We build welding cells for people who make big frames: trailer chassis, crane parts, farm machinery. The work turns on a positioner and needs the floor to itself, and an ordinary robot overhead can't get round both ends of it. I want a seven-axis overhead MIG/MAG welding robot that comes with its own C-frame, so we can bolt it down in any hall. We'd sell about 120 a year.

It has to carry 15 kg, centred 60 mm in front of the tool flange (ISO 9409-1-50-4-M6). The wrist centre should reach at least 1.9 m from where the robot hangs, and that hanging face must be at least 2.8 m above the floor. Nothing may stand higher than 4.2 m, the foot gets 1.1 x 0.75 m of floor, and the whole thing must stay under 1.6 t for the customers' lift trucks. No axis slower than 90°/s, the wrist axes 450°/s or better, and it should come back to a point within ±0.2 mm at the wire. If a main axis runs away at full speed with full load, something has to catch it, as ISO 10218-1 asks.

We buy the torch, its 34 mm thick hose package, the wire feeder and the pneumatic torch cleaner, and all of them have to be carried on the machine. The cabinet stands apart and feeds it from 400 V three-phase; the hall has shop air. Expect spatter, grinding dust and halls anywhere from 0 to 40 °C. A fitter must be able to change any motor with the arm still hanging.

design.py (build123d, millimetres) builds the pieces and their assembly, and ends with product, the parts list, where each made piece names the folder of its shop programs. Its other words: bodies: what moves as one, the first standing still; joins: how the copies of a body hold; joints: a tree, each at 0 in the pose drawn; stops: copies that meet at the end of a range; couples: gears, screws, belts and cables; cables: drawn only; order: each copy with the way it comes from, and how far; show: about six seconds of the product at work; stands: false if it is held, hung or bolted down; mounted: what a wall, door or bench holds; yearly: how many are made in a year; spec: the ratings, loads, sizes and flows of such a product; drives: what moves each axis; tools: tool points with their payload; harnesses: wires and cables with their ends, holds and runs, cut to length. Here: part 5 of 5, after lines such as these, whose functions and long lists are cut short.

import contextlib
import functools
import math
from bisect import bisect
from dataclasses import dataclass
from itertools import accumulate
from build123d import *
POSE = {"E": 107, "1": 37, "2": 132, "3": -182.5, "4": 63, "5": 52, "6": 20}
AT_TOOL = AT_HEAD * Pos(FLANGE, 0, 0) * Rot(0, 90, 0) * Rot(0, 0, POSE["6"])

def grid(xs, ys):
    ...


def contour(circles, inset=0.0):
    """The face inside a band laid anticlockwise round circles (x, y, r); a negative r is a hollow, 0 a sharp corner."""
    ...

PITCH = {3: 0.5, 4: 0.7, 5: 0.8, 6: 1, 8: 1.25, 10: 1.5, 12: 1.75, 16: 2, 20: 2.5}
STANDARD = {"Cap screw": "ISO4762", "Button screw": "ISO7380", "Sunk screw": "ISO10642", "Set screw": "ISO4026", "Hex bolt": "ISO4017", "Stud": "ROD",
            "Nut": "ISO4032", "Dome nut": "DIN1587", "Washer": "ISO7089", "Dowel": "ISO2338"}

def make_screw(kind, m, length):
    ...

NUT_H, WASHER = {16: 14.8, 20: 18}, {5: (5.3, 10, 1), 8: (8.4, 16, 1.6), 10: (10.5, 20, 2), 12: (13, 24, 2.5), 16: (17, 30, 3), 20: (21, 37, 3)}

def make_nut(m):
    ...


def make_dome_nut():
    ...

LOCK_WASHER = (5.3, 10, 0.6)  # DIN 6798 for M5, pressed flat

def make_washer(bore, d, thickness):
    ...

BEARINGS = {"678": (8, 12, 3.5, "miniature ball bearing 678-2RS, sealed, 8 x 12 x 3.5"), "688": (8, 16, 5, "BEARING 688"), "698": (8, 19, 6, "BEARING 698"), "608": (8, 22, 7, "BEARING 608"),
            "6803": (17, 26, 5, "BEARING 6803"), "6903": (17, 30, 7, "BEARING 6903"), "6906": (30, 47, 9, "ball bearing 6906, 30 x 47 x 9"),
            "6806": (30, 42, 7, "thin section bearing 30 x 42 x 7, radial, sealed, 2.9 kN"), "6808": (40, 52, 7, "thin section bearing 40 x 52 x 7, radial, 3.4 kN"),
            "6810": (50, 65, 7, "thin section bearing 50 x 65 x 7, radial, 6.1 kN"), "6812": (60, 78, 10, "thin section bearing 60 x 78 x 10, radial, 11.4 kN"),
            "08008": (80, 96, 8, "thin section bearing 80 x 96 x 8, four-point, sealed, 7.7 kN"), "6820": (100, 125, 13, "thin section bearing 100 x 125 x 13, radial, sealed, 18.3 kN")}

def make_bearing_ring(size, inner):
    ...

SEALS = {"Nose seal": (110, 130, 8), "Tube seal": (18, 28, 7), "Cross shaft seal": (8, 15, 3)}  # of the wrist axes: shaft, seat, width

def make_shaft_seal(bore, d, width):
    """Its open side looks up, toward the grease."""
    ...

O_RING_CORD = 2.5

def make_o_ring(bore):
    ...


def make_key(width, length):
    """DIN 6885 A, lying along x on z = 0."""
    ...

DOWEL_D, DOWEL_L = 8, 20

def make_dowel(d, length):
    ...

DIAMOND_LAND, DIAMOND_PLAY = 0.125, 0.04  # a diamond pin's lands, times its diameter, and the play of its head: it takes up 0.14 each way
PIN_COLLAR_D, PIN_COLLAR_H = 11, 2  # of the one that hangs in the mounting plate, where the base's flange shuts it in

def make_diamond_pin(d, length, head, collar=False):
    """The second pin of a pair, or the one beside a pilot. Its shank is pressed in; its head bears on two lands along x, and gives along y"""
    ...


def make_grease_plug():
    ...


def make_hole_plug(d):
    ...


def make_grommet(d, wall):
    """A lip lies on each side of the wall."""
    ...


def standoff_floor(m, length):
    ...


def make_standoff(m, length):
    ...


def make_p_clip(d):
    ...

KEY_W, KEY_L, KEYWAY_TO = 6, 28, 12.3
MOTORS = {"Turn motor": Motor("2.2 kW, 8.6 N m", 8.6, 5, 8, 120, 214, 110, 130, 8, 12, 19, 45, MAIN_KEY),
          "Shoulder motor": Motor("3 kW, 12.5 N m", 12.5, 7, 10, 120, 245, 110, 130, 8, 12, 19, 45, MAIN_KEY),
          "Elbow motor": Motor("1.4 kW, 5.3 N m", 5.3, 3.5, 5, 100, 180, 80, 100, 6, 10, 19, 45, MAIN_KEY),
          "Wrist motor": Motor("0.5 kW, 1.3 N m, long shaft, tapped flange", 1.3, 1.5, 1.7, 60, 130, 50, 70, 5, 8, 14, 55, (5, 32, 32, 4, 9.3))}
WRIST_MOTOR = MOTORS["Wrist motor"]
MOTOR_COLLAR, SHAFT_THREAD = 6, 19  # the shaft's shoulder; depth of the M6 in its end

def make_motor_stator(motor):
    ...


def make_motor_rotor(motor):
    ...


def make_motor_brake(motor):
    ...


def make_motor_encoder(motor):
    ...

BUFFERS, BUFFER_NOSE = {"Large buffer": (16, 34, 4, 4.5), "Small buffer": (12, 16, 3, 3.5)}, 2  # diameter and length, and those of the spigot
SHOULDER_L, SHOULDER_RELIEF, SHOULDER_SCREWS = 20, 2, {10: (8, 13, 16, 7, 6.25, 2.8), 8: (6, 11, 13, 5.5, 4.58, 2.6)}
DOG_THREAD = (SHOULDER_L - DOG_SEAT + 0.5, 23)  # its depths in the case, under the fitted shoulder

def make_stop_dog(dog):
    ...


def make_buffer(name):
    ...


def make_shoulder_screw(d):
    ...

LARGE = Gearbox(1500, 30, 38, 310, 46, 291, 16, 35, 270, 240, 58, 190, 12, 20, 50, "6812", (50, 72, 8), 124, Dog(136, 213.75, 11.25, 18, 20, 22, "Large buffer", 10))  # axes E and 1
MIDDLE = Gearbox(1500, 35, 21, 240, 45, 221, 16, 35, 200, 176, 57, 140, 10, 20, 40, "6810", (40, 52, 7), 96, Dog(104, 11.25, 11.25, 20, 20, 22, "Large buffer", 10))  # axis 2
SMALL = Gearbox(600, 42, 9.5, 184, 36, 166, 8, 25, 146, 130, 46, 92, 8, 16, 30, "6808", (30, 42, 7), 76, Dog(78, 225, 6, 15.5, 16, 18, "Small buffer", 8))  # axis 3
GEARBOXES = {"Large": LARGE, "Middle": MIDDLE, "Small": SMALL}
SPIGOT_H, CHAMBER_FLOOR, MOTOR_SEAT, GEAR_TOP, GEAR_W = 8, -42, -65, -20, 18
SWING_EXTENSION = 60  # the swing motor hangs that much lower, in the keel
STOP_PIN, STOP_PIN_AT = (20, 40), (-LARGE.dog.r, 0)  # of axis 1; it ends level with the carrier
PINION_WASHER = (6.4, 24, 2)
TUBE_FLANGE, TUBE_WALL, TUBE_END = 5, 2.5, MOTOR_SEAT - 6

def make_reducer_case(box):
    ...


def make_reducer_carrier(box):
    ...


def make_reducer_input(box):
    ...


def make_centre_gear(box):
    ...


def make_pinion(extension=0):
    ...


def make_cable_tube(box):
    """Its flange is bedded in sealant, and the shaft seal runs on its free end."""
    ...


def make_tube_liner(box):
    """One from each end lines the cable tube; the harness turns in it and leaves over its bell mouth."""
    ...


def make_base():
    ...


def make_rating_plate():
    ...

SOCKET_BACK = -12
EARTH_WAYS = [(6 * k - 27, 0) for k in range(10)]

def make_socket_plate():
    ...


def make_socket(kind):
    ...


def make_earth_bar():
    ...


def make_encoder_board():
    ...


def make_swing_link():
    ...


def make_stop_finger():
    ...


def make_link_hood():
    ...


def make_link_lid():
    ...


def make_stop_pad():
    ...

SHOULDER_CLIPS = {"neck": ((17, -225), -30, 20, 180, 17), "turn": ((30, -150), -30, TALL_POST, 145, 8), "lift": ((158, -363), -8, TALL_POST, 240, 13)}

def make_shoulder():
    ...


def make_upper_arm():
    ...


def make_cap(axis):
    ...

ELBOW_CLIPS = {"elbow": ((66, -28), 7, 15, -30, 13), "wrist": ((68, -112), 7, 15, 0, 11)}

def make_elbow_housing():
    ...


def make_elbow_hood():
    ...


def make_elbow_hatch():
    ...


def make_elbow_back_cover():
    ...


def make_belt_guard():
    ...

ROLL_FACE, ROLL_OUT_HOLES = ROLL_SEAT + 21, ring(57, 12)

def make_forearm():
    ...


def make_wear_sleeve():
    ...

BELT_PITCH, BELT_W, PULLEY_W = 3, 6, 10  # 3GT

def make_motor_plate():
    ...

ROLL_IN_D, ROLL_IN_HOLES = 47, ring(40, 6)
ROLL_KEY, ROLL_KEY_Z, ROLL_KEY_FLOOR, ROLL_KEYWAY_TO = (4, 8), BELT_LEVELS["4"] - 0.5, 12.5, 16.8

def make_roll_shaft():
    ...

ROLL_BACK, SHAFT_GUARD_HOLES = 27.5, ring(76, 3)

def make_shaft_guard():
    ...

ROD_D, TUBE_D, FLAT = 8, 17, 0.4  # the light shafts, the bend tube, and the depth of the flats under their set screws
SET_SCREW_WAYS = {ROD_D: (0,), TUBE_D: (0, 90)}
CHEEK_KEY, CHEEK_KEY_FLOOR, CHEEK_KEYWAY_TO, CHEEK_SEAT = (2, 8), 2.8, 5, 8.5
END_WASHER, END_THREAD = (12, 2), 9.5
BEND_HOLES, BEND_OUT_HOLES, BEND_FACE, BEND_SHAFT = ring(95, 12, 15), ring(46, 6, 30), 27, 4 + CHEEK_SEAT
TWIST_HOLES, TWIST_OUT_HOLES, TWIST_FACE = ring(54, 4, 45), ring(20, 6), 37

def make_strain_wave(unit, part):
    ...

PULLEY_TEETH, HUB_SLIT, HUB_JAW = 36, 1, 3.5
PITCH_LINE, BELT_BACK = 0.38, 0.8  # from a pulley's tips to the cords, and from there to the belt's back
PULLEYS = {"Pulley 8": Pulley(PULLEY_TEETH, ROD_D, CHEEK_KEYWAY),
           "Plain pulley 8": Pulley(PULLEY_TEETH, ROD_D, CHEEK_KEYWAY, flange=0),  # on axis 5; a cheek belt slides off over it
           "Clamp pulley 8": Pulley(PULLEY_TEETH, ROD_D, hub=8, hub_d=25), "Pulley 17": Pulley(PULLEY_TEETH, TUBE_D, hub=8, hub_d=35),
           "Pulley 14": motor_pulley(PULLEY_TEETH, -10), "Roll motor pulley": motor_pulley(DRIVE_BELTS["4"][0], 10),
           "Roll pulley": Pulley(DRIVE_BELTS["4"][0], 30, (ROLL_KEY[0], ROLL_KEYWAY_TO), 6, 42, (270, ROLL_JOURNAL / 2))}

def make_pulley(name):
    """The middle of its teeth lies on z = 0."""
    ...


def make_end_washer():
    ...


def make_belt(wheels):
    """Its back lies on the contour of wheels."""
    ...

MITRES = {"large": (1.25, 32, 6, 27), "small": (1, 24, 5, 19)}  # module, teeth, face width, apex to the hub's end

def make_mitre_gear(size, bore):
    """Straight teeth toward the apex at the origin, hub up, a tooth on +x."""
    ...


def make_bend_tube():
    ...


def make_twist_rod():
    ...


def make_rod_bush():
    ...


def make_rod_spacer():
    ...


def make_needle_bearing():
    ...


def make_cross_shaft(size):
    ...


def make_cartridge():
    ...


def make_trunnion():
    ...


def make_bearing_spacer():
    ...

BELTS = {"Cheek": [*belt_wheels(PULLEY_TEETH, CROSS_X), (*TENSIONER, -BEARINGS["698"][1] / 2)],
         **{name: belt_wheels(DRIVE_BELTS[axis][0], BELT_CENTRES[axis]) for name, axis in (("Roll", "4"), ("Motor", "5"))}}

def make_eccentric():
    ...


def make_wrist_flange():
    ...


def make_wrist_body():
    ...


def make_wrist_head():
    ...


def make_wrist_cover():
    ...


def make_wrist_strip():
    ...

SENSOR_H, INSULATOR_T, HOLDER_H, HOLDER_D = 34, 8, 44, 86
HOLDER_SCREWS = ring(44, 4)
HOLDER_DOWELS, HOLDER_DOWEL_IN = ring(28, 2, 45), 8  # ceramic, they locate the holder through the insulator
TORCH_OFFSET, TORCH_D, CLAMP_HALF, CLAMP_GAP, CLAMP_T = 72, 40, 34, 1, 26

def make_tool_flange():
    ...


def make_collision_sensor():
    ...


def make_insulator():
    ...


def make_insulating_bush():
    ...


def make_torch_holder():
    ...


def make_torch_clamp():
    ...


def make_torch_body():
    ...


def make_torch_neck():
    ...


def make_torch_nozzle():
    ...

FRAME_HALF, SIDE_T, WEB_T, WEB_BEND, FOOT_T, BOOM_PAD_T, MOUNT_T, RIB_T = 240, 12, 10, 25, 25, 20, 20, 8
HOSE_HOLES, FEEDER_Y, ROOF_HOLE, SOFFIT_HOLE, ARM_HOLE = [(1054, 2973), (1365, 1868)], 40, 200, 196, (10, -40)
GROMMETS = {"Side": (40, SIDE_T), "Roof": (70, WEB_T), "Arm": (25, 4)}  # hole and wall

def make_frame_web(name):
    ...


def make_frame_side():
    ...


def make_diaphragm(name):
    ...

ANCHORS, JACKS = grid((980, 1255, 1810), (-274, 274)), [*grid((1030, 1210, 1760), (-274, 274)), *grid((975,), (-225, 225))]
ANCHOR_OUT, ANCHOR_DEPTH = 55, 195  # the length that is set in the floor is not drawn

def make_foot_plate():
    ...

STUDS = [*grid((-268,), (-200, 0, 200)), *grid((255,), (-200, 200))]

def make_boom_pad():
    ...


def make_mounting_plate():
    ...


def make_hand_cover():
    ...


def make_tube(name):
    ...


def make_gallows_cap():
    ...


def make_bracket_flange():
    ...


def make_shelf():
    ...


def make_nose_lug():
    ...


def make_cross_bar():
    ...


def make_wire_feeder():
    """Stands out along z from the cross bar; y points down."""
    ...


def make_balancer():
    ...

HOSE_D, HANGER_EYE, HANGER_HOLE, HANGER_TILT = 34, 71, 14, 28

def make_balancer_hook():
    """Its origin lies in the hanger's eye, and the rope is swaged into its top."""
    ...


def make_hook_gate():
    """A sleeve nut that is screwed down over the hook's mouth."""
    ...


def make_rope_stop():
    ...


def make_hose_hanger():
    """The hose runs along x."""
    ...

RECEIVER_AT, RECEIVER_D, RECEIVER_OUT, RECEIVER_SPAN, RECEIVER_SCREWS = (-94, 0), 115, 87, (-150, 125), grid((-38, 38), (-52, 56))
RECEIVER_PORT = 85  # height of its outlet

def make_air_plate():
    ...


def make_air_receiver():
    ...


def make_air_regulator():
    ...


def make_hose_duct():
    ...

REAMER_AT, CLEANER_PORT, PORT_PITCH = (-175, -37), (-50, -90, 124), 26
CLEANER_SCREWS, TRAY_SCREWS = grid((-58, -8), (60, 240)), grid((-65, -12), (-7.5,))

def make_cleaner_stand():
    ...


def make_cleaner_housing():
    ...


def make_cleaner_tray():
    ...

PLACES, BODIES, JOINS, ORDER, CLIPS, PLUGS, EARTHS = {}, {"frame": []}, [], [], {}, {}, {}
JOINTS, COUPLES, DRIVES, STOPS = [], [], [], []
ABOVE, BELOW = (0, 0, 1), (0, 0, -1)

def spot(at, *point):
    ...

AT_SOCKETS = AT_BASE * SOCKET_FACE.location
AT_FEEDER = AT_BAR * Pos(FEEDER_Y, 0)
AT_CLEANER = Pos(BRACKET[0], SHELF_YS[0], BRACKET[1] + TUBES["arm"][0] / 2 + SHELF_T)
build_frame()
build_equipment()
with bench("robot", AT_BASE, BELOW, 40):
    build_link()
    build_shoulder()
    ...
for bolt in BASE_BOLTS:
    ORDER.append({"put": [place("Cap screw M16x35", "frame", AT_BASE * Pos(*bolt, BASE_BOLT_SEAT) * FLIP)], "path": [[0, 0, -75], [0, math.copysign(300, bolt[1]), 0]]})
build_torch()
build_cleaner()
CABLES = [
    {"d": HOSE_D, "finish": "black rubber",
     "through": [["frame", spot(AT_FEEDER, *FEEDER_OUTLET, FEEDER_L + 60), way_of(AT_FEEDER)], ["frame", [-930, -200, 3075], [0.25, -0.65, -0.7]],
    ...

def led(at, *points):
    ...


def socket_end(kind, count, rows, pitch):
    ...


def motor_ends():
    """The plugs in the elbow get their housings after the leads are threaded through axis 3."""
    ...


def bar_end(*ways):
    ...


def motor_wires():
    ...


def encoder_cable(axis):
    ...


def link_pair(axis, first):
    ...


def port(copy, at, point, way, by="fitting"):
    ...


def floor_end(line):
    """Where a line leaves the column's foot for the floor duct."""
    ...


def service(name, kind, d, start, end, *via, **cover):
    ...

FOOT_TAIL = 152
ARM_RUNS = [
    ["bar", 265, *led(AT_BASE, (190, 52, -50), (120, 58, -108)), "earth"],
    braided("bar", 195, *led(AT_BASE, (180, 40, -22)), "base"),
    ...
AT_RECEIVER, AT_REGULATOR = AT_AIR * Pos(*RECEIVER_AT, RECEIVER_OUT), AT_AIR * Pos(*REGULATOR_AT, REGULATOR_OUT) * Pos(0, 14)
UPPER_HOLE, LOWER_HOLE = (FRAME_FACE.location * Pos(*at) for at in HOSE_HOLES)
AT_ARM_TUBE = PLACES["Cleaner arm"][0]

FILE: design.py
SERVICES = [
    service("Air supply", "black PU hose 8x6", 8, port("Air receiver-1", AT_RECEIVER, (0, RECEIVER_SPAN[0] - 35, 0), (0, -1, 0)), floor_end("air"),
            3480, *led(UPPER_HOLE, (-150, 55, 80), (-25, -6, 30), (-4, -8, -6), (10, -60, -75), (200, -530, -200)), [1230, 0, 1160], [1210, 0, 170], "air", FOOT_TAIL),
    service("Air link", "black PU hose 8x6", 8, port("Air receiver-1", AT_RECEIVER, (RECEIVER_D / 2 + 12, RECEIVER_PORT, 0), (1, 0, 0)),
            port("Air regulator-1", AT_REGULATOR, (-40, 0, 0), (-1, 0, 0)), 140),
    service("Cleaner air", "blue PU hose 8x6", 8, port("Air regulator-1", AT_REGULATOR, (40, 0, 0), (1, 0, 0)), port("Cleaner stand-1", AT_CLEANER, CLEANER_PORT, (0, -1, 0)),
            3295, *led(UPPER_HOLE, (72, 315, 45), (25, 50, 42), (8, 6, -6), (40, -50, -70), (280, -530, -150)), *led(LOWER_HOLE, (-6, 80, -70), (-6, 0, -6), (-6, -54, 22)),
            *led(AT_ARM_TUBE, (52, 100, 12), (14, 35, 44), (5, 5, 110), (-10, 0, 760)), *led(AT_CLEANER, (-30, -160, 50))),
    service("Cleaner control", "blue control cable, 24 V", 7, port("Cleaner stand-1", AT_CLEANER * Pos(0, 0, PORT_PITCH), CLEANER_PORT, (0, -1, 0), "lead"), floor_end("control"),
            3635, *led(AT_CLEANER, (-15, -158, 60)), *led(AT_ARM_TUBE, (10, -5, 760), (5, -12, 110), (14, 35, 35), (66, 100, 4)),
            *led(LOWER_HOLE, (7, -54, 22), (7, 0, -6), (7, -80, -70)), [1300, -60, 1160], [1210, -40, 170], "control", FOOT_TAIL),
    service("Sensor lead", "black sensor cable, 24 V", 4, port("Collision sensor-1", AT_TOOL * Rot(0, 0, 55), (31.5, 0, 24), (1, 0, 0), "lead"),
            port("Torch body-1", AT_TOOL * Pos(TORCH_OFFSET, 0) * Rot(0, 0, 115), (TORCH_D / 2 + 1, 0, 24), (1, 0, 0), "lead"), 60),
    service("Feeder supply", "black welding interconnection cable with control cores and gas hose", 26, port("Wire feeder-1", AT_FEEDER, (0, -90, 0), BELOW, "lead"), floor_end("feeder"),
            950, [-128, FEEDER_Y, 3335], [320, 25, 3340], "boom", 4020, [900, 45, 3290], [1330, 60, 2440], [1360, 60, 1160], [1340, 55, 280], "feeder", FOOT_TAIL, cover="sleeve")]

HARNESSES = [
    {"name": "Signal link", "after": "Encoder board-1",
     "ends": {"board": {"board": "Encoder board-1", "ref": "J8"}, "socket": socket_end("Signal", 18, 3, 5)},
     "runs": [{"via": ["board", 115, *led(AT_SOCKETS, (-66, 12, -52), (-60, 52, -50)), "socket"], "cover": "ties"}],
     "wires": [[net, f"board.{pin}", f"socket.{pin}", f"AWG24 PTFE {colour}", amps]
               for pin, net, colour, amps in ((1, "+5V_IN", "red", 0.6), (2, "GND", "blue", 0.6), (17, "SCREEN", "black", 0), (18, "SCREEN", "black", 0))],
     "cables": [link_pair(axis, 3 + 2 * k) for k, axis in enumerate(POSE)]},
    {"name": "Socket earth", "after": "Encoder board-1",
     "ends": {"socket": port("Motor socket-1", PLACES["Motor socket"][0], (50, 0, SOCKET_BACK), BELOW, "ferrule"), "bar": bar_end(EARTH_WAYS[-1])},
     "runs": [["socket", 165, *led(AT_SOCKETS, (72, -35, -48), (80, 40, -48)), "bar"]], "wires": [["PE", "socket.1", "bar.1", "2.5 mm2 green-yellow"]]},
    {"name": "Arm", "after": "Bearing 6803 outer ring-2",
     "ends": {"power": socket_end("Motor", 36, 3, 7), "bar": bar_end(*EARTH_WAYS[:-1]), "earth": EARTHS["base"], "arm": EARTHS["arm"], **dict(motor_ends()),
              **{f"board {axis}": {"board": "Encoder board-1", "ref": f"J{k}", "keyed": "numbered marker sleeve"} for k, axis in enumerate(POSE, 1)}},
     "holds": {name: CLIPS[name] for name in ("base", "keel", "tip", *SHOULDER_CLIPS, "hub 2", "hub 3", "loop", *ELBOW_CLIPS)},
     "runs": ARM_RUNS, "cables": [encoder_cable(axis) for axis in POSE],
     "wires": [*motor_wires(), ["PE", "bar.8", "arm.1", "AWG16 PTFE 600 V flex green-yellow"], ["PE", "bar.9", "earth.1", "2.5 mm2 green-yellow"]]},
    {"name": "Base earth", "ends": {"flange": EARTHS["flange"], "boom": EARTHS["boom"]},
     "runs": [["flange", 400, [262, -140, 3072], [330, -30, 3060], [370, 60, 3130], "boom"]], "wires": [["PE", "flange.1", "boom.1", "6 mm2 green-yellow"]]},
    {"name": "Frame earth", "ends": {"stud": EARTHS["frame"], "cabinet": floor_end("bond")}, "holds": {"bond": CLIPS["bond"]},
     "runs": [["stud", 305, "bond", FOOT_TAIL, "cabinet"]], "wires": [["PE", "cabinet.1", "stud.1", "6 mm2 green-yellow"]]},
    *SERVICES]


def copies(name, piece):
    return [at * piece for at in PLACES[name]]


if __name__ == "__main__":
    assembly = Compound(children=[
        *copies("Frame side", make_frame_side()),  # Frame side
        *copies("Frame front", make_frame_web("front")),  # Frame front
        *copies("Column diaphragm", make_diaphragm("column")),  # Column diaphragm
        *copies("Knee diaphragm", make_diaphragm("knee")),  # Knee diaphragm
        *copies("Boom diaphragm", make_diaphragm("boom")),  # Boom diaphragm
        *copies("Frame back", make_frame_web("back")),  # Frame back
        *copies("Frame roof", make_frame_web("roof")),  # Frame roof
        *copies("Foot plate", make_foot_plate()),  # Foot plate
        *copies("Boom pad", make_boom_pad()),  # Boom pad
        *copies("Nose lug", make_nose_lug()),  # Nose lug
        *copies("Anchor stud", make_screw("Stud", 20, ANCHOR_OUT)),  # Anchor stud
        *copies("Washer M20", make_washer(*WASHER[20])),  # Washer M20
        *copies("Nut M20", make_nut(20)),  # Nut M20
        *copies("Nut M16", make_nut(16)),  # Nut M16
        *copies("Hex bolt M16x80", make_screw("Hex bolt", 16, 80)),  # Hex bolt M16x80
        *copies("Earth lock washer", make_washer(*LOCK_WASHER)),  # Earth lock washer
        *copies("Cap screw M5x10", make_screw("Cap screw", 5, 10)),  # Cap screw M5x10
        *copies("Post M5x20", make_standoff(5, 20)),  # Post M5x20
        *copies("P-clip 8", make_p_clip(8)),  # P-clip 8
        *copies("P-clip 7", make_p_clip(7)),  # P-clip 7
        *copies("P-clip 5", make_p_clip(5)),  # P-clip 5
        *copies("P-clip 27", make_p_clip(27)),  # P-clip 27
        *copies("Post M5x30", make_standoff(5, 30)),  # Post M5x30
        *copies("P-clip 18", make_p_clip(18)),  # P-clip 18
        *copies("Stud M16x75", make_screw("Stud", 16, 75)),  # Stud M16x75
        *copies("Mounting plate", make_mounting_plate()),  # Mounting plate
        *copies("Washer M16", make_washer(*WASHER[16])),  # Washer M16
        *copies("Dome nut M16", make_dome_nut()),  # Dome nut M16
        *copies("Dowel 8x20", make_dowel(DOWEL_D, DOWEL_L)),  # Dowel 8x20
        *copies("Diamond pin", make_diamond_pin(DOWEL_D, DOWEL_L, DOWEL_L / 2)),  # Diamond pin
        *copies("Collared diamond pin", make_diamond_pin(DOWEL_D, DOWEL_L, DOWEL_L / 2, collar=True)),  # Collared diamond pin
        *copies("Hand cover", make_hand_cover()),  # Hand cover
        *copies("Button screw M6x12", make_screw("Button screw", 6, 12)),  # Button screw M6x12
        *copies("Roof grommet", make_grommet(*GROMMETS["Roof"])),  # Roof grommet
        *copies("Cross bar", make_cross_bar()),  # Cross bar
        *copies("Cap screw M10x80", make_screw("Cap screw", 10, 80)),  # Cap screw M10x80
        *copies("Wire feeder", make_wire_feeder()),  # Wire feeder
        *copies("Cap screw M8x25", make_screw("Cap screw", 8, 25)),  # Cap screw M8x25
        *copies("Gallows post", make_tube("post")),  # Gallows post
        *copies("Gallows cap", make_gallows_cap()),  # Gallows cap
        *copies("Cap screw M10x25", make_screw("Cap screw", 10, 25)),  # Cap screw M10x25
        *copies("Gallows jib", make_tube("jib")),  # Gallows jib
        *copies("Cap screw M6x12", make_screw("Cap screw", 6, 12)),  # Cap screw M6x12
        *copies("Balancer", make_balancer()),  # Balancer
        *copies("Balancer hook", make_balancer_hook()),  # Balancer hook
        *copies("Hook gate", make_hook_gate()),  # Hook gate
        *copies("Rope stop", make_rope_stop()),  # Rope stop
        *copies("Hose hanger", make_hose_hanger()),  # Hose hanger
        *copies("Air plate", make_air_plate()),  # Air plate
        *copies("Air receiver", make_air_receiver()),  # Air receiver
        *copies("Sunk screw M6x20", make_screw("Sunk screw", 6, 20)),  # Sunk screw M6x20
        *copies("Air regulator", make_air_regulator()),  # Air regulator
        *copies("Cap screw M8x20", make_screw("Cap screw", 8, 20)),  # Cap screw M8x20
        *copies("Side grommet", make_grommet(*GROMMETS["Side"])),  # Side grommet
        *copies("Hose duct", make_hose_duct()),  # Hose duct
        *copies("Bracket flange", make_bracket_flange()),  # Bracket flange
        *copies("Cleaner arm", make_tube("arm")),  # Cleaner arm
        *copies("Shelf", make_shelf()),  # Shelf
        *copies("Gauge post", make_tube("gauge")),  # Gauge post
        *copies("Arm grommet", make_grommet(*GROMMETS["Arm"])),  # Arm grommet
        *copies("Swing link", make_swing_link()),  # Swing link
        *copies("Grease plug", make_grease_plug()),  # Grease plug
        *copies("Large shaft seal", make_shaft_seal(*LARGE.seal)),  # Large shaft seal
        *copies("Bearing 6812 inner ring", make_bearing_ring("6812", inner=True)),  # Bearing 6812 inner ring
        *copies("Bearing 6812 outer ring", make_bearing_ring("6812", inner=False)),  # Bearing 6812 outer ring
        *copies("Large reducer case", make_reducer_case(LARGE)),  # Large reducer case
        *copies("Large reducer carrier", make_reducer_carrier(LARGE)),  # Large reducer carrier
        *copies("Large reducer input", make_reducer_input(LARGE)),  # Large reducer input
        *copies("Large O-ring", make_o_ring(LARGE.spigot - 4)),  # Large O-ring
        *copies("Large centre gear", make_centre_gear(LARGE)),  # Large centre gear
        *copies("Sunk screw M5x25", make_screw("Sunk screw", 5, 25)),  # Sunk screw M5x25
        *copies("Large cable tube", make_cable_tube(LARGE)),  # Large cable tube
        *copies("Sunk screw M4x12", make_screw("Sunk screw", 4, 12)),  # Sunk screw M4x12
        *copies("Large stop dog", make_stop_dog(LARGE.dog)),  # Large stop dog
        *copies("Large buffer", make_buffer("Large buffer")),  # Large buffer
        *copies("Shoulder screw 10", make_shoulder_screw(10)),  # Shoulder screw 10
        *copies("Cap screw M8x50", make_screw("Cap screw", 8, 50)),  # Cap screw M8x50
        *copies("Large tube liner", make_tube_liner(LARGE)),  # Large tube liner
        *copies("Motor O-ring 110", make_o_ring(105)),  # Motor O-ring 110
        *copies("Turn motor stator", make_motor_stator(MOTORS["Turn motor"])),  # Turn motor stator
        *copies("Turn motor rotor", make_motor_rotor(MOTORS["Turn motor"])),  # Turn motor rotor
        *copies("Turn motor brake", make_motor_brake(MOTORS["Turn motor"])),  # Turn motor brake
        *copies("Turn motor encoder", make_motor_encoder(MOTORS["Turn motor"])),  # Turn motor encoder
        *copies("Motor key", make_key(KEY_W, KEY_L)),  # Motor key
        *copies("Long pinion", make_pinion(SWING_EXTENSION)),  # Long pinion
        *copies("Bearing 6906 inner ring", make_bearing_ring("6906", inner=True)),  # Bearing 6906 inner ring
        *copies("Bearing 6906 outer ring", make_bearing_ring("6906", inner=False)),  # Bearing 6906 outer ring
        *copies("Pinion washer", make_washer(*PINION_WASHER)),  # Pinion washer
        *copies("Cap screw M6x80", make_screw("Cap screw", 6, 80)),  # Cap screw M6x80
        *copies("Stop pad", make_stop_pad()),  # Stop pad
        *copies("Stop finger", make_stop_finger()),  # Stop finger
        *copies("Sunk screw M6x25", make_screw("Sunk screw", 6, 25)),  # Sunk screw M6x25
        *copies("Stop pin 20", make_dowel(*STOP_PIN)),  # Stop pin 20
        *copies("Base", make_base()),  # Base
        *copies("Washer M12", make_washer(*WASHER[12])),  # Washer M12
        *copies("Cap screw M12x40", make_screw("Cap screw", 12, 40)),  # Cap screw M12x40
        *copies("Rating plate", make_rating_plate()),  # Rating plate
        *copies("Button screw M4x8", make_screw("Button screw", 4, 8)),  # Button screw M4x8
        *copies("Shoulder", make_shoulder()),  # Shoulder
        *copies("Pinion", make_pinion()),  # Pinion
        *copies("Button screw M6x20", make_screw("Button screw", 6, 20)),  # Button screw M6x20
        *copies("Middle shaft seal", make_shaft_seal(*MIDDLE.seal)),  # Middle shaft seal
        *copies("Bearing 6810 inner ring", make_bearing_ring("6810", inner=True)),  # Bearing 6810 inner ring
        *copies("Bearing 6810 outer ring", make_bearing_ring("6810", inner=False)),  # Bearing 6810 outer ring
        *copies("Middle reducer case", make_reducer_case(MIDDLE)),  # Middle reducer case
        *copies("Middle reducer carrier", make_reducer_carrier(MIDDLE)),  # Middle reducer carrier
        *copies("Middle reducer input", make_reducer_input(MIDDLE)),  # Middle reducer input
        *copies("Middle O-ring", make_o_ring(MIDDLE.spigot - 4)),  # Middle O-ring
        *copies("Middle centre gear", make_centre_gear(MIDDLE)),  # Middle centre gear
        *copies("Middle cable tube", make_cable_tube(MIDDLE)),  # Middle cable tube
        *copies("Middle stop dog", make_stop_dog(MIDDLE.dog)),  # Middle stop dog
        *copies("Middle tube liner", make_tube_liner(MIDDLE)),  # Middle tube liner
        *copies("Shoulder motor stator", make_motor_stator(MOTORS["Shoulder motor"])),  # Shoulder motor stator
        *copies("Shoulder motor rotor", make_motor_rotor(MOTORS["Shoulder motor"])),  # Shoulder motor rotor
        *copies("Shoulder motor brake", make_motor_brake(MOTORS["Shoulder motor"])),  # Shoulder motor brake
        *copies("Shoulder motor encoder", make_motor_encoder(MOTORS["Shoulder motor"])),  # Shoulder motor encoder
        *copies("P-clip 17", make_p_clip(17)),  # P-clip 17
        *copies("Post M5x90", make_standoff(5, 90)),  # Post M5x90
        *copies("Upper arm", make_upper_arm()),  # Upper arm
        *copies("Washer M10", make_washer(*WASHER[10])),  # Washer M10
        *copies("Cap screw M10x35", make_screw("Cap screw", 10, 35)),  # Cap screw M10x35
        *copies("Arm plug", make_hole_plug(14)),  # Arm plug
        *copies("Elbow housing", make_elbow_housing()),  # Elbow housing
        *copies("Small shaft seal", make_shaft_seal(*SMALL.seal)),  # Small shaft seal
        *copies("Bearing 6808 inner ring", make_bearing_ring("6808", inner=True)),  # Bearing 6808 inner ring
        *copies("Bearing 6808 outer ring", make_bearing_ring("6808", inner=False)),  # Bearing 6808 outer ring
        *copies("Small reducer case", make_reducer_case(SMALL)),  # Small reducer case
        *copies("Small reducer carrier", make_reducer_carrier(SMALL)),  # Small reducer carrier
        *copies("Small reducer input", make_reducer_input(SMALL)),  # Small reducer input
        *copies("Small O-ring", make_o_ring(SMALL.spigot - 4)),  # Small O-ring
        *copies("Small centre gear", make_centre_gear(SMALL)),  # Small centre gear
        *copies("Small cable tube", make_cable_tube(SMALL)),  # Small cable tube
        *copies("Small stop dog", make_stop_dog(SMALL.dog)),  # Small stop dog
        *copies("Small buffer", make_buffer("Small buffer")),  # Small buffer
        *copies("Shoulder screw 8", make_shoulder_screw(8)),  # Shoulder screw 8
        *copies("Cap screw M8x40", make_screw("Cap screw", 8, 40)),  # Cap screw M8x40
        *copies("Small tube liner", make_tube_liner(SMALL)),  # Small tube liner
        *copies("Motor O-ring 80", make_o_ring(75)),  # Motor O-ring 80
        *copies("Elbow motor stator", make_motor_stator(MOTORS["Elbow motor"])),  # Elbow motor stator
        *copies("Elbow motor rotor", make_motor_rotor(MOTORS["Elbow motor"])),  # Elbow motor rotor
        *copies("Elbow motor brake", make_motor_brake(MOTORS["Elbow motor"])),  # Elbow motor brake
        *copies("Elbow motor encoder", make_motor_encoder(MOTORS["Elbow motor"])),  # Elbow motor encoder
        *copies("Cap screw M6x20", make_screw("Cap screw", 6, 20)),  # Cap screw M6x20
        *copies("P-clip 13", make_p_clip(13)),  # P-clip 13
        *copies("P-clip 11", make_p_clip(11)),  # P-clip 11
        *copies("Post M5x15", make_standoff(5, 15)),  # Post M5x15
        *copies("Roll unit housing", make_strain_wave("Roll", "housing")),  # Roll unit housing
        *copies("Roll unit output", make_strain_wave("Roll", "output")),  # Roll unit output
        *copies("Roll unit input", make_strain_wave("Roll", "input")),  # Roll unit input
        *copies("Roll shaft", make_roll_shaft()),  # Roll shaft
        *copies("Bearing 6803 inner ring", make_bearing_ring("6803", inner=True)),  # Bearing 6803 inner ring
        *copies("Bearing 6803 outer ring", make_bearing_ring("6803", inner=False)),  # Bearing 6803 outer ring
        *copies("Cap screw M3x10", make_screw("Cap screw", 3, 10)),  # Cap screw M3x10
        *copies("Shaft guard", make_shaft_guard()),  # Shaft guard
        *copies("Cap screw M4x20", make_screw("Cap screw", 4, 20)),  # Cap screw M4x20
        *copies("Bearing 6820 inner ring", make_bearing_ring("6820", inner=True)),  # Bearing 6820 inner ring
        *copies("Bearing 6820 outer ring", make_bearing_ring("6820", inner=False)),  # Bearing 6820 outer ring
        *copies("Nose seal", make_shaft_seal(*SEALS["Nose seal"])),  # Nose seal
        *copies("Forearm", make_forearm()),  # Forearm
        *copies("Wear sleeve", make_wear_sleeve()),  # Wear sleeve
        *copies("Washer M8", make_washer(*WASHER[8])),  # Washer M8
        *copies("Cap screw M8x30", make_screw("Cap screw", 8, 30)),  # Cap screw M8x30
        *copies("Wrist body", make_wrist_body()),  # Wrist body
        *copies("Bearing 688 inner ring", make_bearing_ring("688", inner=True)),  # Bearing 688 inner ring
        *copies("Bearing 688 outer ring", make_bearing_ring("688", inner=False)),  # Bearing 688 outer ring
        *copies("Wrist head", make_wrist_head()),  # Wrist head
        *copies("Bend unit housing", make_strain_wave("Bend", "housing")),  # Bend unit housing
        *copies("Bend unit output", make_strain_wave("Bend", "output")),  # Bend unit output
        *copies("Bend unit input", make_strain_wave("Bend", "input")),  # Bend unit input
        *copies("Sunk screw M3x10", make_screw("Sunk screw", 3, 10)),  # Sunk screw M3x10
        *copies("Cap screw M5x12", make_screw("Cap screw", 5, 12)),  # Cap screw M5x12
        *copies("Pulley 8", make_pulley("Pulley 8")),  # Pulley 8
        *copies("Plain pulley 8", make_pulley("Plain pulley 8")),  # Plain pulley 8
        *copies("Cheek key", make_key(*CHEEK_KEY)),  # Cheek key
        *copies("End washer", make_end_washer()),  # End washer
        *copies("Set screw M4x6", make_screw("Set screw", 4, 6)),  # Set screw M4x6
        *copies("Twist unit housing", make_strain_wave("Twist", "housing")),  # Twist unit housing
        *copies("Twist unit output", make_strain_wave("Twist", "output")),  # Twist unit output
        *copies("Twist unit input", make_strain_wave("Twist", "input")),  # Twist unit input
        *copies("Cap screw M4x40", make_screw("Cap screw", 4, 40)),  # Cap screw M4x40
        *copies("Mitre gear small 8", make_mitre_gear("small", 8)),  # Mitre gear small 8
        *copies("Set screw M3x4", make_screw("Set screw", 3, 4)),  # Set screw M3x4
        *copies("Bearing 08008 inner ring", make_bearing_ring("08008", inner=True)),  # Bearing 08008 inner ring
        *copies("Bearing 08008 outer ring", make_bearing_ring("08008", inner=False)),  # Bearing 08008 outer ring
        *copies("Trunnion", make_trunnion()),  # Trunnion
        *copies("Bearing 608 inner ring", make_bearing_ring("608", inner=True)),  # Bearing 608 inner ring
        *copies("Bearing 608 outer ring", make_bearing_ring("608", inner=False)),  # Bearing 608 outer ring
        *copies("Bearing spacer", make_bearing_spacer()),  # Bearing spacer
        *copies("Cross shaft seal", make_shaft_seal(*SEALS["Cross shaft seal"])),  # Cross shaft seal
        *copies("Cross shaft small", make_cross_shaft("small")),  # Cross shaft small
        *copies("Cap screw M3x12", make_screw("Cap screw", 3, 12)),  # Cap screw M3x12
        *copies("Wrist flange", make_wrist_flange()),  # Wrist flange
        *copies("Bearing 6903 inner ring", make_bearing_ring("6903", inner=True)),  # Bearing 6903 inner ring
        *copies("Bearing 6903 outer ring", make_bearing_ring("6903", inner=False)),  # Bearing 6903 outer ring
        *copies("Tube seal", make_shaft_seal(*SEALS["Tube seal"])),  # Tube seal
        *copies("Bend tube", make_bend_tube()),  # Bend tube
        *copies("Rod bush", make_rod_bush()),  # Rod bush
        *copies("Rod spacer", make_rod_spacer()),  # Rod spacer
        *copies("Bearing 678 inner ring", make_bearing_ring("678", inner=True)),  # Bearing 678 inner ring
        *copies("Bearing 678 outer ring", make_bearing_ring("678", inner=False)),  # Bearing 678 outer ring
        *copies("Needle bearing", make_needle_bearing()),  # Needle bearing
        *copies("Mitre gear large 17", make_mitre_gear("large", 17)),  # Mitre gear large 17
        *copies("Twist rod", make_twist_rod()),  # Twist rod
        *copies("Cartridge", make_cartridge()),  # Cartridge
        *copies("Cross shaft large", make_cross_shaft("large")),  # Cross shaft large
        *copies("Mitre gear large 8", make_mitre_gear("large", 8)),  # Mitre gear large 8
        *copies("Cheek belt", make_belt(BELTS["Cheek"])),  # Cheek belt
        *copies("Dowel 4x10", make_dowel(4, 10)),  # Dowel 4x10
        *copies("Tool flange", make_tool_flange()),  # Tool flange
        *copies("Dowel 6x12", make_dowel(6, 12)),  # Dowel 6x12
        *copies("Cap screw M6x16", make_screw("Cap screw", 6, 16)),  # Cap screw M6x16
        *copies("Eccentric", make_eccentric()),  # Eccentric
        *copies("Bearing 698 inner ring", make_bearing_ring("698", inner=True)),  # Bearing 698 inner ring
        *copies("Bearing 698 outer ring", make_bearing_ring("698", inner=False)),  # Bearing 698 outer ring
        *copies("Sunk screw M3x16", make_screw("Sunk screw", 3, 16)),  # Sunk screw M3x16
        *copies("Wrist cover", make_wrist_cover()),  # Wrist cover
        *copies("Sunk screw M4x20", make_screw("Sunk screw", 4, 20)),  # Sunk screw M4x20
        *copies("Wrist strip", make_wrist_strip()),  # Wrist strip
        *copies("Button screw M4x25", make_screw("Button screw", 4, 25)),  # Button screw M4x25
        *copies("Hole plug", make_hole_plug(14)),  # Hole plug
        *copies("Peep plug", make_hole_plug(8)),  # Peep plug
        *copies("Dowel 6x20", make_dowel(6, 20)),  # Dowel 6x20
        *copies("Motor plate", make_motor_plate()),  # Motor plate
        *copies("Bearing 6806 inner ring", make_bearing_ring("6806", inner=True)),  # Bearing 6806 inner ring
        *copies("Bearing 6806 outer ring", make_bearing_ring("6806", inner=False)),  # Bearing 6806 outer ring
        *copies("Wrist motor stator", make_motor_stator(MOTORS["Wrist motor"])),  # Wrist motor stator
        *copies("Wrist motor rotor", make_motor_rotor(MOTORS["Wrist motor"])),  # Wrist motor rotor
        *copies("Wrist motor brake", make_motor_brake(MOTORS["Wrist motor"])),  # Wrist motor brake
        *copies("Wrist motor encoder", make_motor_encoder(MOTORS["Wrist motor"])),  # Wrist motor encoder
        *copies("Wrist motor key", make_key(*WRIST_MOTOR.key[:2])),  # Wrist motor key
        *copies("Washer M5", make_washer(*WASHER[5])),  # Washer M5
        *copies("Button screw M5x12", make_screw("Button screw", 5, 12)),  # Button screw M5x12
        *copies("Roll key", make_key(*ROLL_KEY)),  # Roll key
        *copies("Roll motor pulley", make_pulley("Roll motor pulley")),  # Roll motor pulley
        *copies("Roll pulley", make_pulley("Roll pulley")),  # Roll pulley
        *copies("Roll belt", make_belt(BELTS["Roll"])),  # Roll belt
        *copies("Pulley 14", make_pulley("Pulley 14")),  # Pulley 14
        *copies("Pulley 17", make_pulley("Pulley 17")),  # Pulley 17
        *copies("Clamp pulley 8", make_pulley("Clamp pulley 8")),  # Clamp pulley 8
        *copies("Motor belt", make_belt(BELTS["Motor"])),  # Motor belt
        *copies("Socket plate", make_socket_plate()),  # Socket plate
        *copies("Motor socket", make_socket("Motor")),  # Motor socket
        *copies("Signal socket", make_socket("Signal")),  # Signal socket
        *copies("Cap screw M4x10", make_screw("Cap screw", 4, 10)),  # Cap screw M4x10
        *copies("Earth bar", make_earth_bar()),  # Earth bar
        *copies("Cap screw M4x16", make_screw("Cap screw", 4, 16)),  # Cap screw M4x16
        *copies("Post M3x10", make_standoff(3, 10)),  # Post M3x10
        *copies("Encoder board", make_encoder_board()),  # Encoder board
        *copies("Cap screw M3x6", make_screw("Cap screw", 3, 6)),  # Cap screw M3x6
        *copies("Cap screw M5x16", make_screw("Cap screw", 5, 16)),  # Cap screw M5x16
        *copies("Link hood", make_link_hood()),  # Link hood
        *copies("Link lid", make_link_lid()),  # Link lid
        *copies("Axis 2 cap", make_cap("2")),  # Axis 2 cap
        *copies("Button screw M4x12", make_screw("Button screw", 4, 12)),  # Button screw M4x12
        *copies("Axis 3 cap", make_cap("3")),  # Axis 3 cap
        *copies("Belt guard", make_belt_guard()),  # Belt guard
        *copies("Elbow hood", make_elbow_hood()),  # Elbow hood
        *copies("Elbow hatch", make_elbow_hatch()),  # Elbow hatch
        *copies("Elbow back cover", make_elbow_back_cover()),  # Elbow back cover
        *copies("Cap screw M16x35", make_screw("Cap screw", 16, 35)),  # Cap screw M16x35
        *copies("Collision sensor", make_collision_sensor()),  # Collision sensor
        *copies("Ceramic dowel", make_dowel(6, INSULATOR_T + 2 * HOLDER_DOWEL_IN)),  # Ceramic dowel
        *copies("Ceramic diamond pin", make_diamond_pin(6, INSULATOR_T + 2 * HOLDER_DOWEL_IN, HOLDER_DOWEL_IN)),  # Ceramic diamond pin
        *copies("Insulator", make_insulator()),  # Insulator
        *copies("Torch holder", make_torch_holder()),  # Torch holder
        *copies("Insulating bush", make_insulating_bush()),  # Insulating bush
        *copies("Cap screw M6x40", make_screw("Cap screw", 6, 40)),  # Cap screw M6x40
        *copies("Torch body", make_torch_body()),  # Torch body
        *copies("Torch neck", make_torch_neck()),  # Torch neck
        *copies("Torch nozzle", make_torch_nozzle()),  # Torch nozzle
        *copies("Torch clamp", make_torch_clamp()),  # Torch clamp
        *copies("Cleaner stand", make_cleaner_stand()),  # Cleaner stand
        *copies("Cleaner housing", make_cleaner_housing()),  # Cleaner housing
        *copies("Cleaner tray", make_cleaner_tray()),  # Cleaner tray
    ])

# ---------------------------------------------------------------- product
ORANGE, BLACK, GREY = "#f04a10 paint", "#1d1e20 paint", "#a9adb0 paint"
CAST_AL, BAR_AL, SHEET_AL, TUBE_AL = "aluminium A356", "aluminium 6061-T6", "aluminium 5052-H32", "aluminium 6063-T6"
PLATE_STEEL, GEAR_STEEL, SHAFT_STEEL = "structural steel S355", "case-hardening steel 16MnCr5", "alloy steel 42CrMo4"

MADE = {
    (PLATE_STEEL, BLACK): ["Frame side", "Frame front", "Frame back", "Frame roof", "Column diaphragm", "Knee diaphragm", "Boom diaphragm", "Foot plate", "Boom pad", "Nose lug", "Hand cover",
                           "Air plate", "Bracket flange", "Cleaner arm", "Shelf", "Gauge post"],
    (PLATE_STEEL, "zinc steel"): ["Mounting plate", "Stop finger"],
    (PLATE_STEEL, "steel"): [*(f"{size} cable tube" for size in GEARBOXES), "Roll shaft"],
    ("ductile iron", BLACK): ["Base"],
    (CAST_AL, ORANGE): ["Swing link", "Shoulder", "Upper arm", "Elbow housing", "Forearm"],
    (SHEET_AL, ORANGE): ["Link lid"],
    (SHEET_AL, BLACK): ["Socket plate", "Elbow hatch", "Elbow back cover"],
    (SHEET_AL, "aluminium"): ["Rating plate", "Wrist strip", "Belt guard", "Gallows cap"],
    (BAR_AL, BLACK): ["Axis 2 cap", "Axis 3 cap"],
    (BAR_AL, "aluminium"): ["Motor plate", "Wrist flange", "Wrist body", "Wrist head", "Wrist cover", "Cartridge", "Trunnion", "Torch holder", "Torch clamp", "Cross bar"],
    (TUBE_AL, "aluminium"): ["Gallows post", "Gallows jib"],
    (GEAR_STEEL, "steel"): [*(f"{size} centre gear" for size in GEARBOXES), "Pinion", "Long pinion"],
    (SHAFT_STEEL, "steel"): ["Cross shaft large", "Cross shaft small", "Bend tube", "Rod spacer", "Eccentric", "Tool flange", *(f"{size} stop dog" for size in GEARBOXES)],
    ("aluminium 1050-H14", "aluminium"): list(BUFFERS),
    ("phosphor bronze", "bronze"): ["Rod bush"],
    ("hardened shaft steel", "steel"): ["Twist rod"],
    ("bearing steel 100Cr6", "steel"): ["Wear sleeve"],
    ("ABS", "#1d1e20 plastic"): ["Link hood", "Elbow hood"],
    ("PA12", "black plastic"): ["Shaft guard"],
    ("acetal (POM)", "black plastic"): ["Stop pad", *(f"{size} tube liner" for size in GEARBOXES)],
    ("phenolic laminate", "black plastic"): ["Insulator"],
    ("FR4", "green"): ["Encoder board"]}
STUDDED = {"Foot plate": (JACKS, FOOT_T), "Boom pad": (STUDS, BOOM_PAD_T)}


def made(name, material, finish):
    planned = {"threads": threads(STUDDED[name][0], 16, STUDDED[name][1], 0)} if name in STUDDED else {}
    return {"folder": name.lower().replace(" ", "_"), "material": material, "finish": finish, **planned}


def bought(name, finish="steel", grams=None, threads=(), material="steel"):
    return {"bought": name, "finish": finish, "material": material, **({"grams": round(grams)} if grams else {}), **({"threads": list(threads)} if threads else {})}


def threads(points, m, z0, z1, male=False, pitch=None):
    return [{"male": male, "d": m, "pitch": pitch or PITCH[m], "from": [x, y, z0], "to": [x, y, z1]} for x, y in points]


def cross_threads(points, m, x0, x1, ways=(0,)):
    return [{"male": False, "d": m, "pitch": PITCH[m], "from": spot(Rot(0, 0, way), x0, y, z), "to": spot(Rot(0, 0, way), x1, y, z)} for way in ways for y, z in points]


def bought_pieces():
    middle = [(0, 0)]
    for name in PLACES:
        kind, _, size = name.rpartition(" ")
        if kind in STANDARD:
            yield name, {"bought": f"{STANDARD[kind]} {size}", **({"finish": "zinc steel"} if kind == "Button screw" else {})}
        elif kind == "Post":
            m, length = map(int, size[1:].split("x"))
            yield name, bought(f"male-female hexagon standoff M{m} x {length} + {m + 3}, steel", "zinc steel",
                               threads=threads(middle, m, 0, -m - 3, True) + threads(middle, m, length, standoff_floor(m, length)))
        elif kind == "Motor O-ring":
            yield name, {"bought": f"ORING {int(size) - 2 * O_RING_CORD:g}x{O_RING_CORD}"}
        elif size == "grommet":
            yield name, bought("rubber grommet for a {} mm hole in a {} mm wall".format(*GROMMETS[kind]), "black rubber", material="rubber EPDM")
        elif kind == "P-clip":
            yield name, bought(f"cushioned steel P-clip for a bundle of {size} mm, M5", "zinc steel")
        elif size == "ring" and kind.startswith("Bearing"):
            sold = BEARINGS[kind.split()[1]][3]
            yield name, {"bought": sold} if sold.startswith("BEARING") else bought(sold)
    for size, box in GEARBOXES.items():
        unit = f"hollow cycloidal reducer {box.d} mm, {box.rated} N m, {box.ratio} to 1, with main bearings and holes for a stop in its case"
        yield f"{size} reducer case", bought(unit, "steel", 400 * box.kg, threads(box.dog_holes, SHOULDER_SCREWS[box.dog.shoulder][0], *(box.case - depth for depth in DOG_THREAD)))
        yield f"{size} reducer carrier", bought(unit, "steel", 580 * box.kg, threads(box.out_holes, box.out_screw, box.face, box.face - 2 * box.out_screw)
                                                + threads(box.tube_holes, 4, box.face - TUBE_FLANGE, box.face - TUBE_FLANGE - 9))
        yield f"{size} reducer input", bought(unit, "steel", 20 * box.kg, threads(box.gear_holes, 5, GEAR_TOP, -10))
        yield f"{size} O-ring", {"bought": f"ORING {box.spigot - 4}x{O_RING_CORD}"}
    for d, (m, thread, *_, neck_length) in SHOULDER_SCREWS.items():
        yield f"Shoulder screw {d}", bought(f"shoulder screw {d} x {SHOULDER_L}, M{m}, ISO 7379, 12.9", "blackened steel", None, threads(middle, m, -neck_length, -thread, True), "alloy steel 12.9")
    for name, seal in {**SEALS, **{f"{size} shaft seal": box.seal for size, box in GEARBOXES.items()}}.items():
        yield name, bought("rotary shaft seal {} x {} x {}, type AS, nbr".format(*seal), "black rubber", material="rubber NBR")
    for kind, motor in MOTORS.items():
        unit = f"AC servo motor {motor.square} mm, 400 V, {motor.rating}, up to 5000 rpm, with shaft seal, 24 V brake and absolute encoder"
        yield f"{kind} stator", bought(unit, BLACK, 580 * motor.kg, threads(motor.holes * (motor is WRIST_MOTOR), motor.screw, 0, -motor.flange))
        yield f"{kind} rotor", bought(unit, "steel", 240 * motor.kg, threads(middle * (motor.square >= 100), 6, motor.shaft_end, motor.shaft_end - SHAFT_THREAD))
        yield f"{kind} brake", bought(unit, BLACK, 140 * motor.kg)
        yield f"{kind} encoder", bought(unit, BLACK, 40 * motor.kg)
    waves = {"Roll": ("size 25 with hollow input, 50 to 1, 39 N m", (1428, 420, 200), threads(SHAFT_GUARD_HOLES, 3, -ROLL_BACK, 9 - ROLL_BACK),
                      threads(ROLL_OUT_HOLES, 4, 21, 12), threads(ROLL_IN_HOLES, 3, -33.5, -26.5)),
             "Bend": ("flat unit 25 with input shaft, 50 to 1, 39 N m", (560, 330, 160), (), threads(BEND_OUT_HOLES, 5, BEND_FACE, BEND_FACE - 8),
                      threads(middle, 3, -BEND_SHAFT, END_THREAD - BEND_SHAFT)),
             "Twist": ("unit 17 with input shaft, 50 to 1, 21 N m", (380, 170, 90), (), threads(TWIST_OUT_HOLES, 4, TWIST_FACE, TWIST_FACE - 9), ())}
    for kind, (unit, masses, *holes) in waves.items():
        for part, grams, tapped_holes in zip(("housing", "output", "input"), masses, holes):
            yield f"{kind} unit {part}", bought(f"strain wave reducer, {unit}", "steel", grams, tapped_holes)
    for size, bore in (("large", TUBE_D), ("large", ROD_D), ("small", ROD_D)):
        module, teeth, _, end = MITRES[size]
        yield f"Mitre gear {size} {bore}", bought(f"mitre bevel gear, module {module}, {teeth} teeth, bore {bore}, hardened",
                                                  threads=cross_threads([(0, end - 3)], 3, bore / 2 + 4, bore / 2, SET_SCREW_WAYS[bore]))
    for name, kind in PULLEYS.items():
        metal, (x, z) = "aluminium" if kind.hub else "steel", kind.clamp_screw
        form = ("with keyway" if kind.keyway else "with slit clamping hub") + ", without flanges" * (not kind.flange)
        holes = cross_threads([(0, z)], 4, kind.hub_d / 2, kind.bore / 2, kind.screw[:1]) if kind.keyway else cross_threads([(x, z)], 3, HUB_SLIT / 2, 8, (-90,))
        yield name, bought(f"timing pulley 3GT, {kind.teeth} teeth, belt {BELT_W}, bore {kind.bore}, {form}", metal, material=metal, threads=holes)
    for kind, wheels in BELTS.items():
        yield f"{kind} belt", bought(f"timing belt {contour(wheels, BELT_BACK).outer_wire().length:.0f}-3GT-{BELT_W}", "black rubber", material="rubber")
    for part, finish, grams in (("body", "#7a2e1a plastic", 900), ("neck", "black plastic", 350), ("nozzle", "chrome", 120)):
        yield f"Torch {part}", bought("MIG/MAG robot torch, 45 degree neck, with hose package", finish, grams)
    balancer = "spring balancer 3 to 5 kg, with rope stop and screw-gate hook"
    yield from {
        "Anchor stud": bought(f"bonded floor anchor M20 with resin capsule, grade 8.8, set {ANCHOR_DEPTH} deep", "zinc steel", threads=threads(middle, 20, 0, -ANCHOR_OUT, True)),
        **{name: bought(f"parallel key DIN6885 A {width} x {width} x {length}, steel C45")
           for name, (width, length) in (("Motor key", (KEY_W, KEY_L)), ("Wrist motor key", WRIST_MOTOR.key[:2]), ("Roll key", ROLL_KEY), ("Cheek key", CHEEK_KEY))},
        "Diamond pin": bought(f"diamond locating pin {DOWEL_D} x {DOWEL_L}, hardened and ground, shank m6, head {DOWEL_D - DIAMOND_PLAY:g}"),
        "Collared diamond pin": bought(f"diamond locating pin {DOWEL_D} x {DOWEL_L} with collar {PIN_COLLAR_D}, hardened and ground, shank m6, head {DOWEL_D - DIAMOND_PLAY:g}"),
        "Stop pin 20": bought("hardened dowel pin ISO 8734 {} x {}".format(*STOP_PIN)),
        "Pinion washer": bought("shaft end washer {} x {} x {}".format(*PINION_WASHER)),
        "Bearing spacer": bought("precision spacer ring 15 x 22 x 4"),
        "Needle bearing": bought("needle bearing HK0812-2RS, sealed, 8 x 12 x 12"),
        "Grease plug": bought("taper screw plug DIN906 M10x1, steel, hexagon socket 5", "zinc steel", threads=threads(middle, 10, 0, -8, True, 1)),
        "Hole plug": bought("push-in rubber plug 14 mm, grey", "grey plastic", material="rubber EPDM"),
        "Arm plug": bought("push-in rubber plug 14 mm, black", "black rubber", material="rubber EPDM"),
        "Peep plug": bought("push-in rubber plug 8 mm, black", "black rubber", material="rubber EPDM"),
        "Ceramic dowel": bought("insulating dowel pin 6 x 24, zirconia", "white plastic", 4, material="ceramic"),
        "Ceramic diamond pin": bought("insulating diamond locating pin 6 x 24, zirconia", "white plastic", 4, material="ceramic"),
        "End washer": bought("countersunk shaft end washer for M3, {} x {}".format(*END_WASHER)),
        "Insulating bush": bought("insulating collar bush for M6, 8 x 16", "#8a6a3a plastic", material="phenolic laminate"),
        "Earth bar": bought("earth terminal bar, 10 ways, 4 mm2", "brass", material="brass"),
        "Earth lock washer": bought("serrated lock washer for M5, spring steel", "zinc steel"),
        "Motor socket": bought("heavy-duty bulkhead socket, size 24 B, 46 crimp contacts and leading earth contact, 500 V, 16 A", GREY, 300, material="aluminium"),
        "Signal socket": bought("heavy-duty bulkhead socket, size 6 B, 24 crimp contacts, 250 V, 10 A", GREY, 160, material="aluminium"),
        "Collision sensor": bought("spring-loaded torch collision mount, ISO 9409-1-50", "aluminium", 450, threads(HOLDER_SCREWS, 6, SENSOR_H, SENSOR_H - 14), "aluminium"),
        "Cleaner stand": bought("stand of a torch cleaning station, with air manifold", "#1c3f9a paint", 4000, cross_threads([(y, -z) for y, z in TRAY_SCREWS], 5, -135, -123), "aluminium"),
        "Cleaner housing": bought("pneumatic torch cleaner with wire cutter, 6 bar", GREY, 5000, cross_threads(CLEANER_SCREWS, 6, -85, -99), "aluminium"),
        "Cleaner tray": bought("spatter tray of a torch cleaning station", "zinc steel"),
        "Wire feeder": bought("four-roll welding wire feeder", BLACK, 9000),
        "Balancer": bought(balancer, "yellow paint", 1800, threads(grid((-20, 20), (0,)), 6, 0, -14), "aluminium"),
        "Balancer hook": bought(balancer, "zinc steel"),
        "Hook gate": bought(balancer, "zinc steel"),
        "Rope stop": bought(balancer, "black rubber", material="rubber"),
        "Hose hanger": bought(f"hose saddle {HOSE_D} mm with eye", "#e8b410 plastic", 150, material="PA6"),
        "Air receiver": bought("air receiver 2 l, 10 bar, with saddles", "#6f7377 paint", 2200, threads(RECEIVER_SCREWS, 6, 0, 15)),
        "Air regulator": bought("filter regulator G1/4 with gauge and bracket", "#e6e2d4 paint", 450, material="aluminium"),
        "Hose duct": bought("self-adhesive trunking 40 x 40", "#9a9c9c plastic", material="PVC")}.items()


def move(seconds, angles, paid_out):
    return {"move": {**{f"axis {axis}": angle for axis, angle in zip(POSE, angles)}, "balancer": paid_out}, "seconds": seconds}


# The balancer takes up the slack of the 1.82 m of hose between hanger and torch, and the cell's programs keep within that reach
LIFTED, SWUNG = ((-7.6, 10, 2.9, 9.5, -14, 16.5, 4.1), -80), ((-75, 60, -35, 68, -61, 52, -33), -340)
SHOW = [move(0.6, *LIFTED), move(1.1, *SWUNG), move(0.7, (-107, 63, -46, 54, -64, 56, -39), -255), move(0.5, (-124, 67, -55, 67, -43, 38, -37), -135),
        {**move(1.8, (-140, 70, -55, 66, -73, 41, -57), -90), "steady": True}, move(0.5, (-116, 61, -51, 44, -95, 54, -52), -150),
        move(0.8, *SWUNG), move(1.1, *LIFTED), move(0.6, [0] * 7, 0)]

ANCHORED = [f"Anchor stud-{k + 1}" for k in range(len(ANCHORS))]
product = {
    "name": "Seven-axis overhead welding robot on a C-frame",
    "yearly": 120,
    "pieces": {**{name: made(name, material, finish) for (material, finish), names in MADE.items() for name in names},
               **dict(bought_pieces())},
    "bodies": BODIES,
    "joins": JOINS,
    "joints": JOINTS,
    "stops": STOPS,
    "couples": COUPLES,
    "drives": DRIVES,
    "tools": [{"on": "Tool flange-1", "at": spot(AT_TOOL, 0, 0, 60), "payload_kg": 15}],
    "cables": CABLES,
    "harnesses": HARNESSES,
    "order": ORDER,
    "show": SHOW,
    "stands": False,
    "mounted": ["Foot plate-1", *ANCHORED],
    "spec": {"grams": 1_430_000, "volts": 400, "mates": [["Tool flange-1", "PCD 50"]]},  # 350 kg of robot; the frame with its equipment is an estimate
}
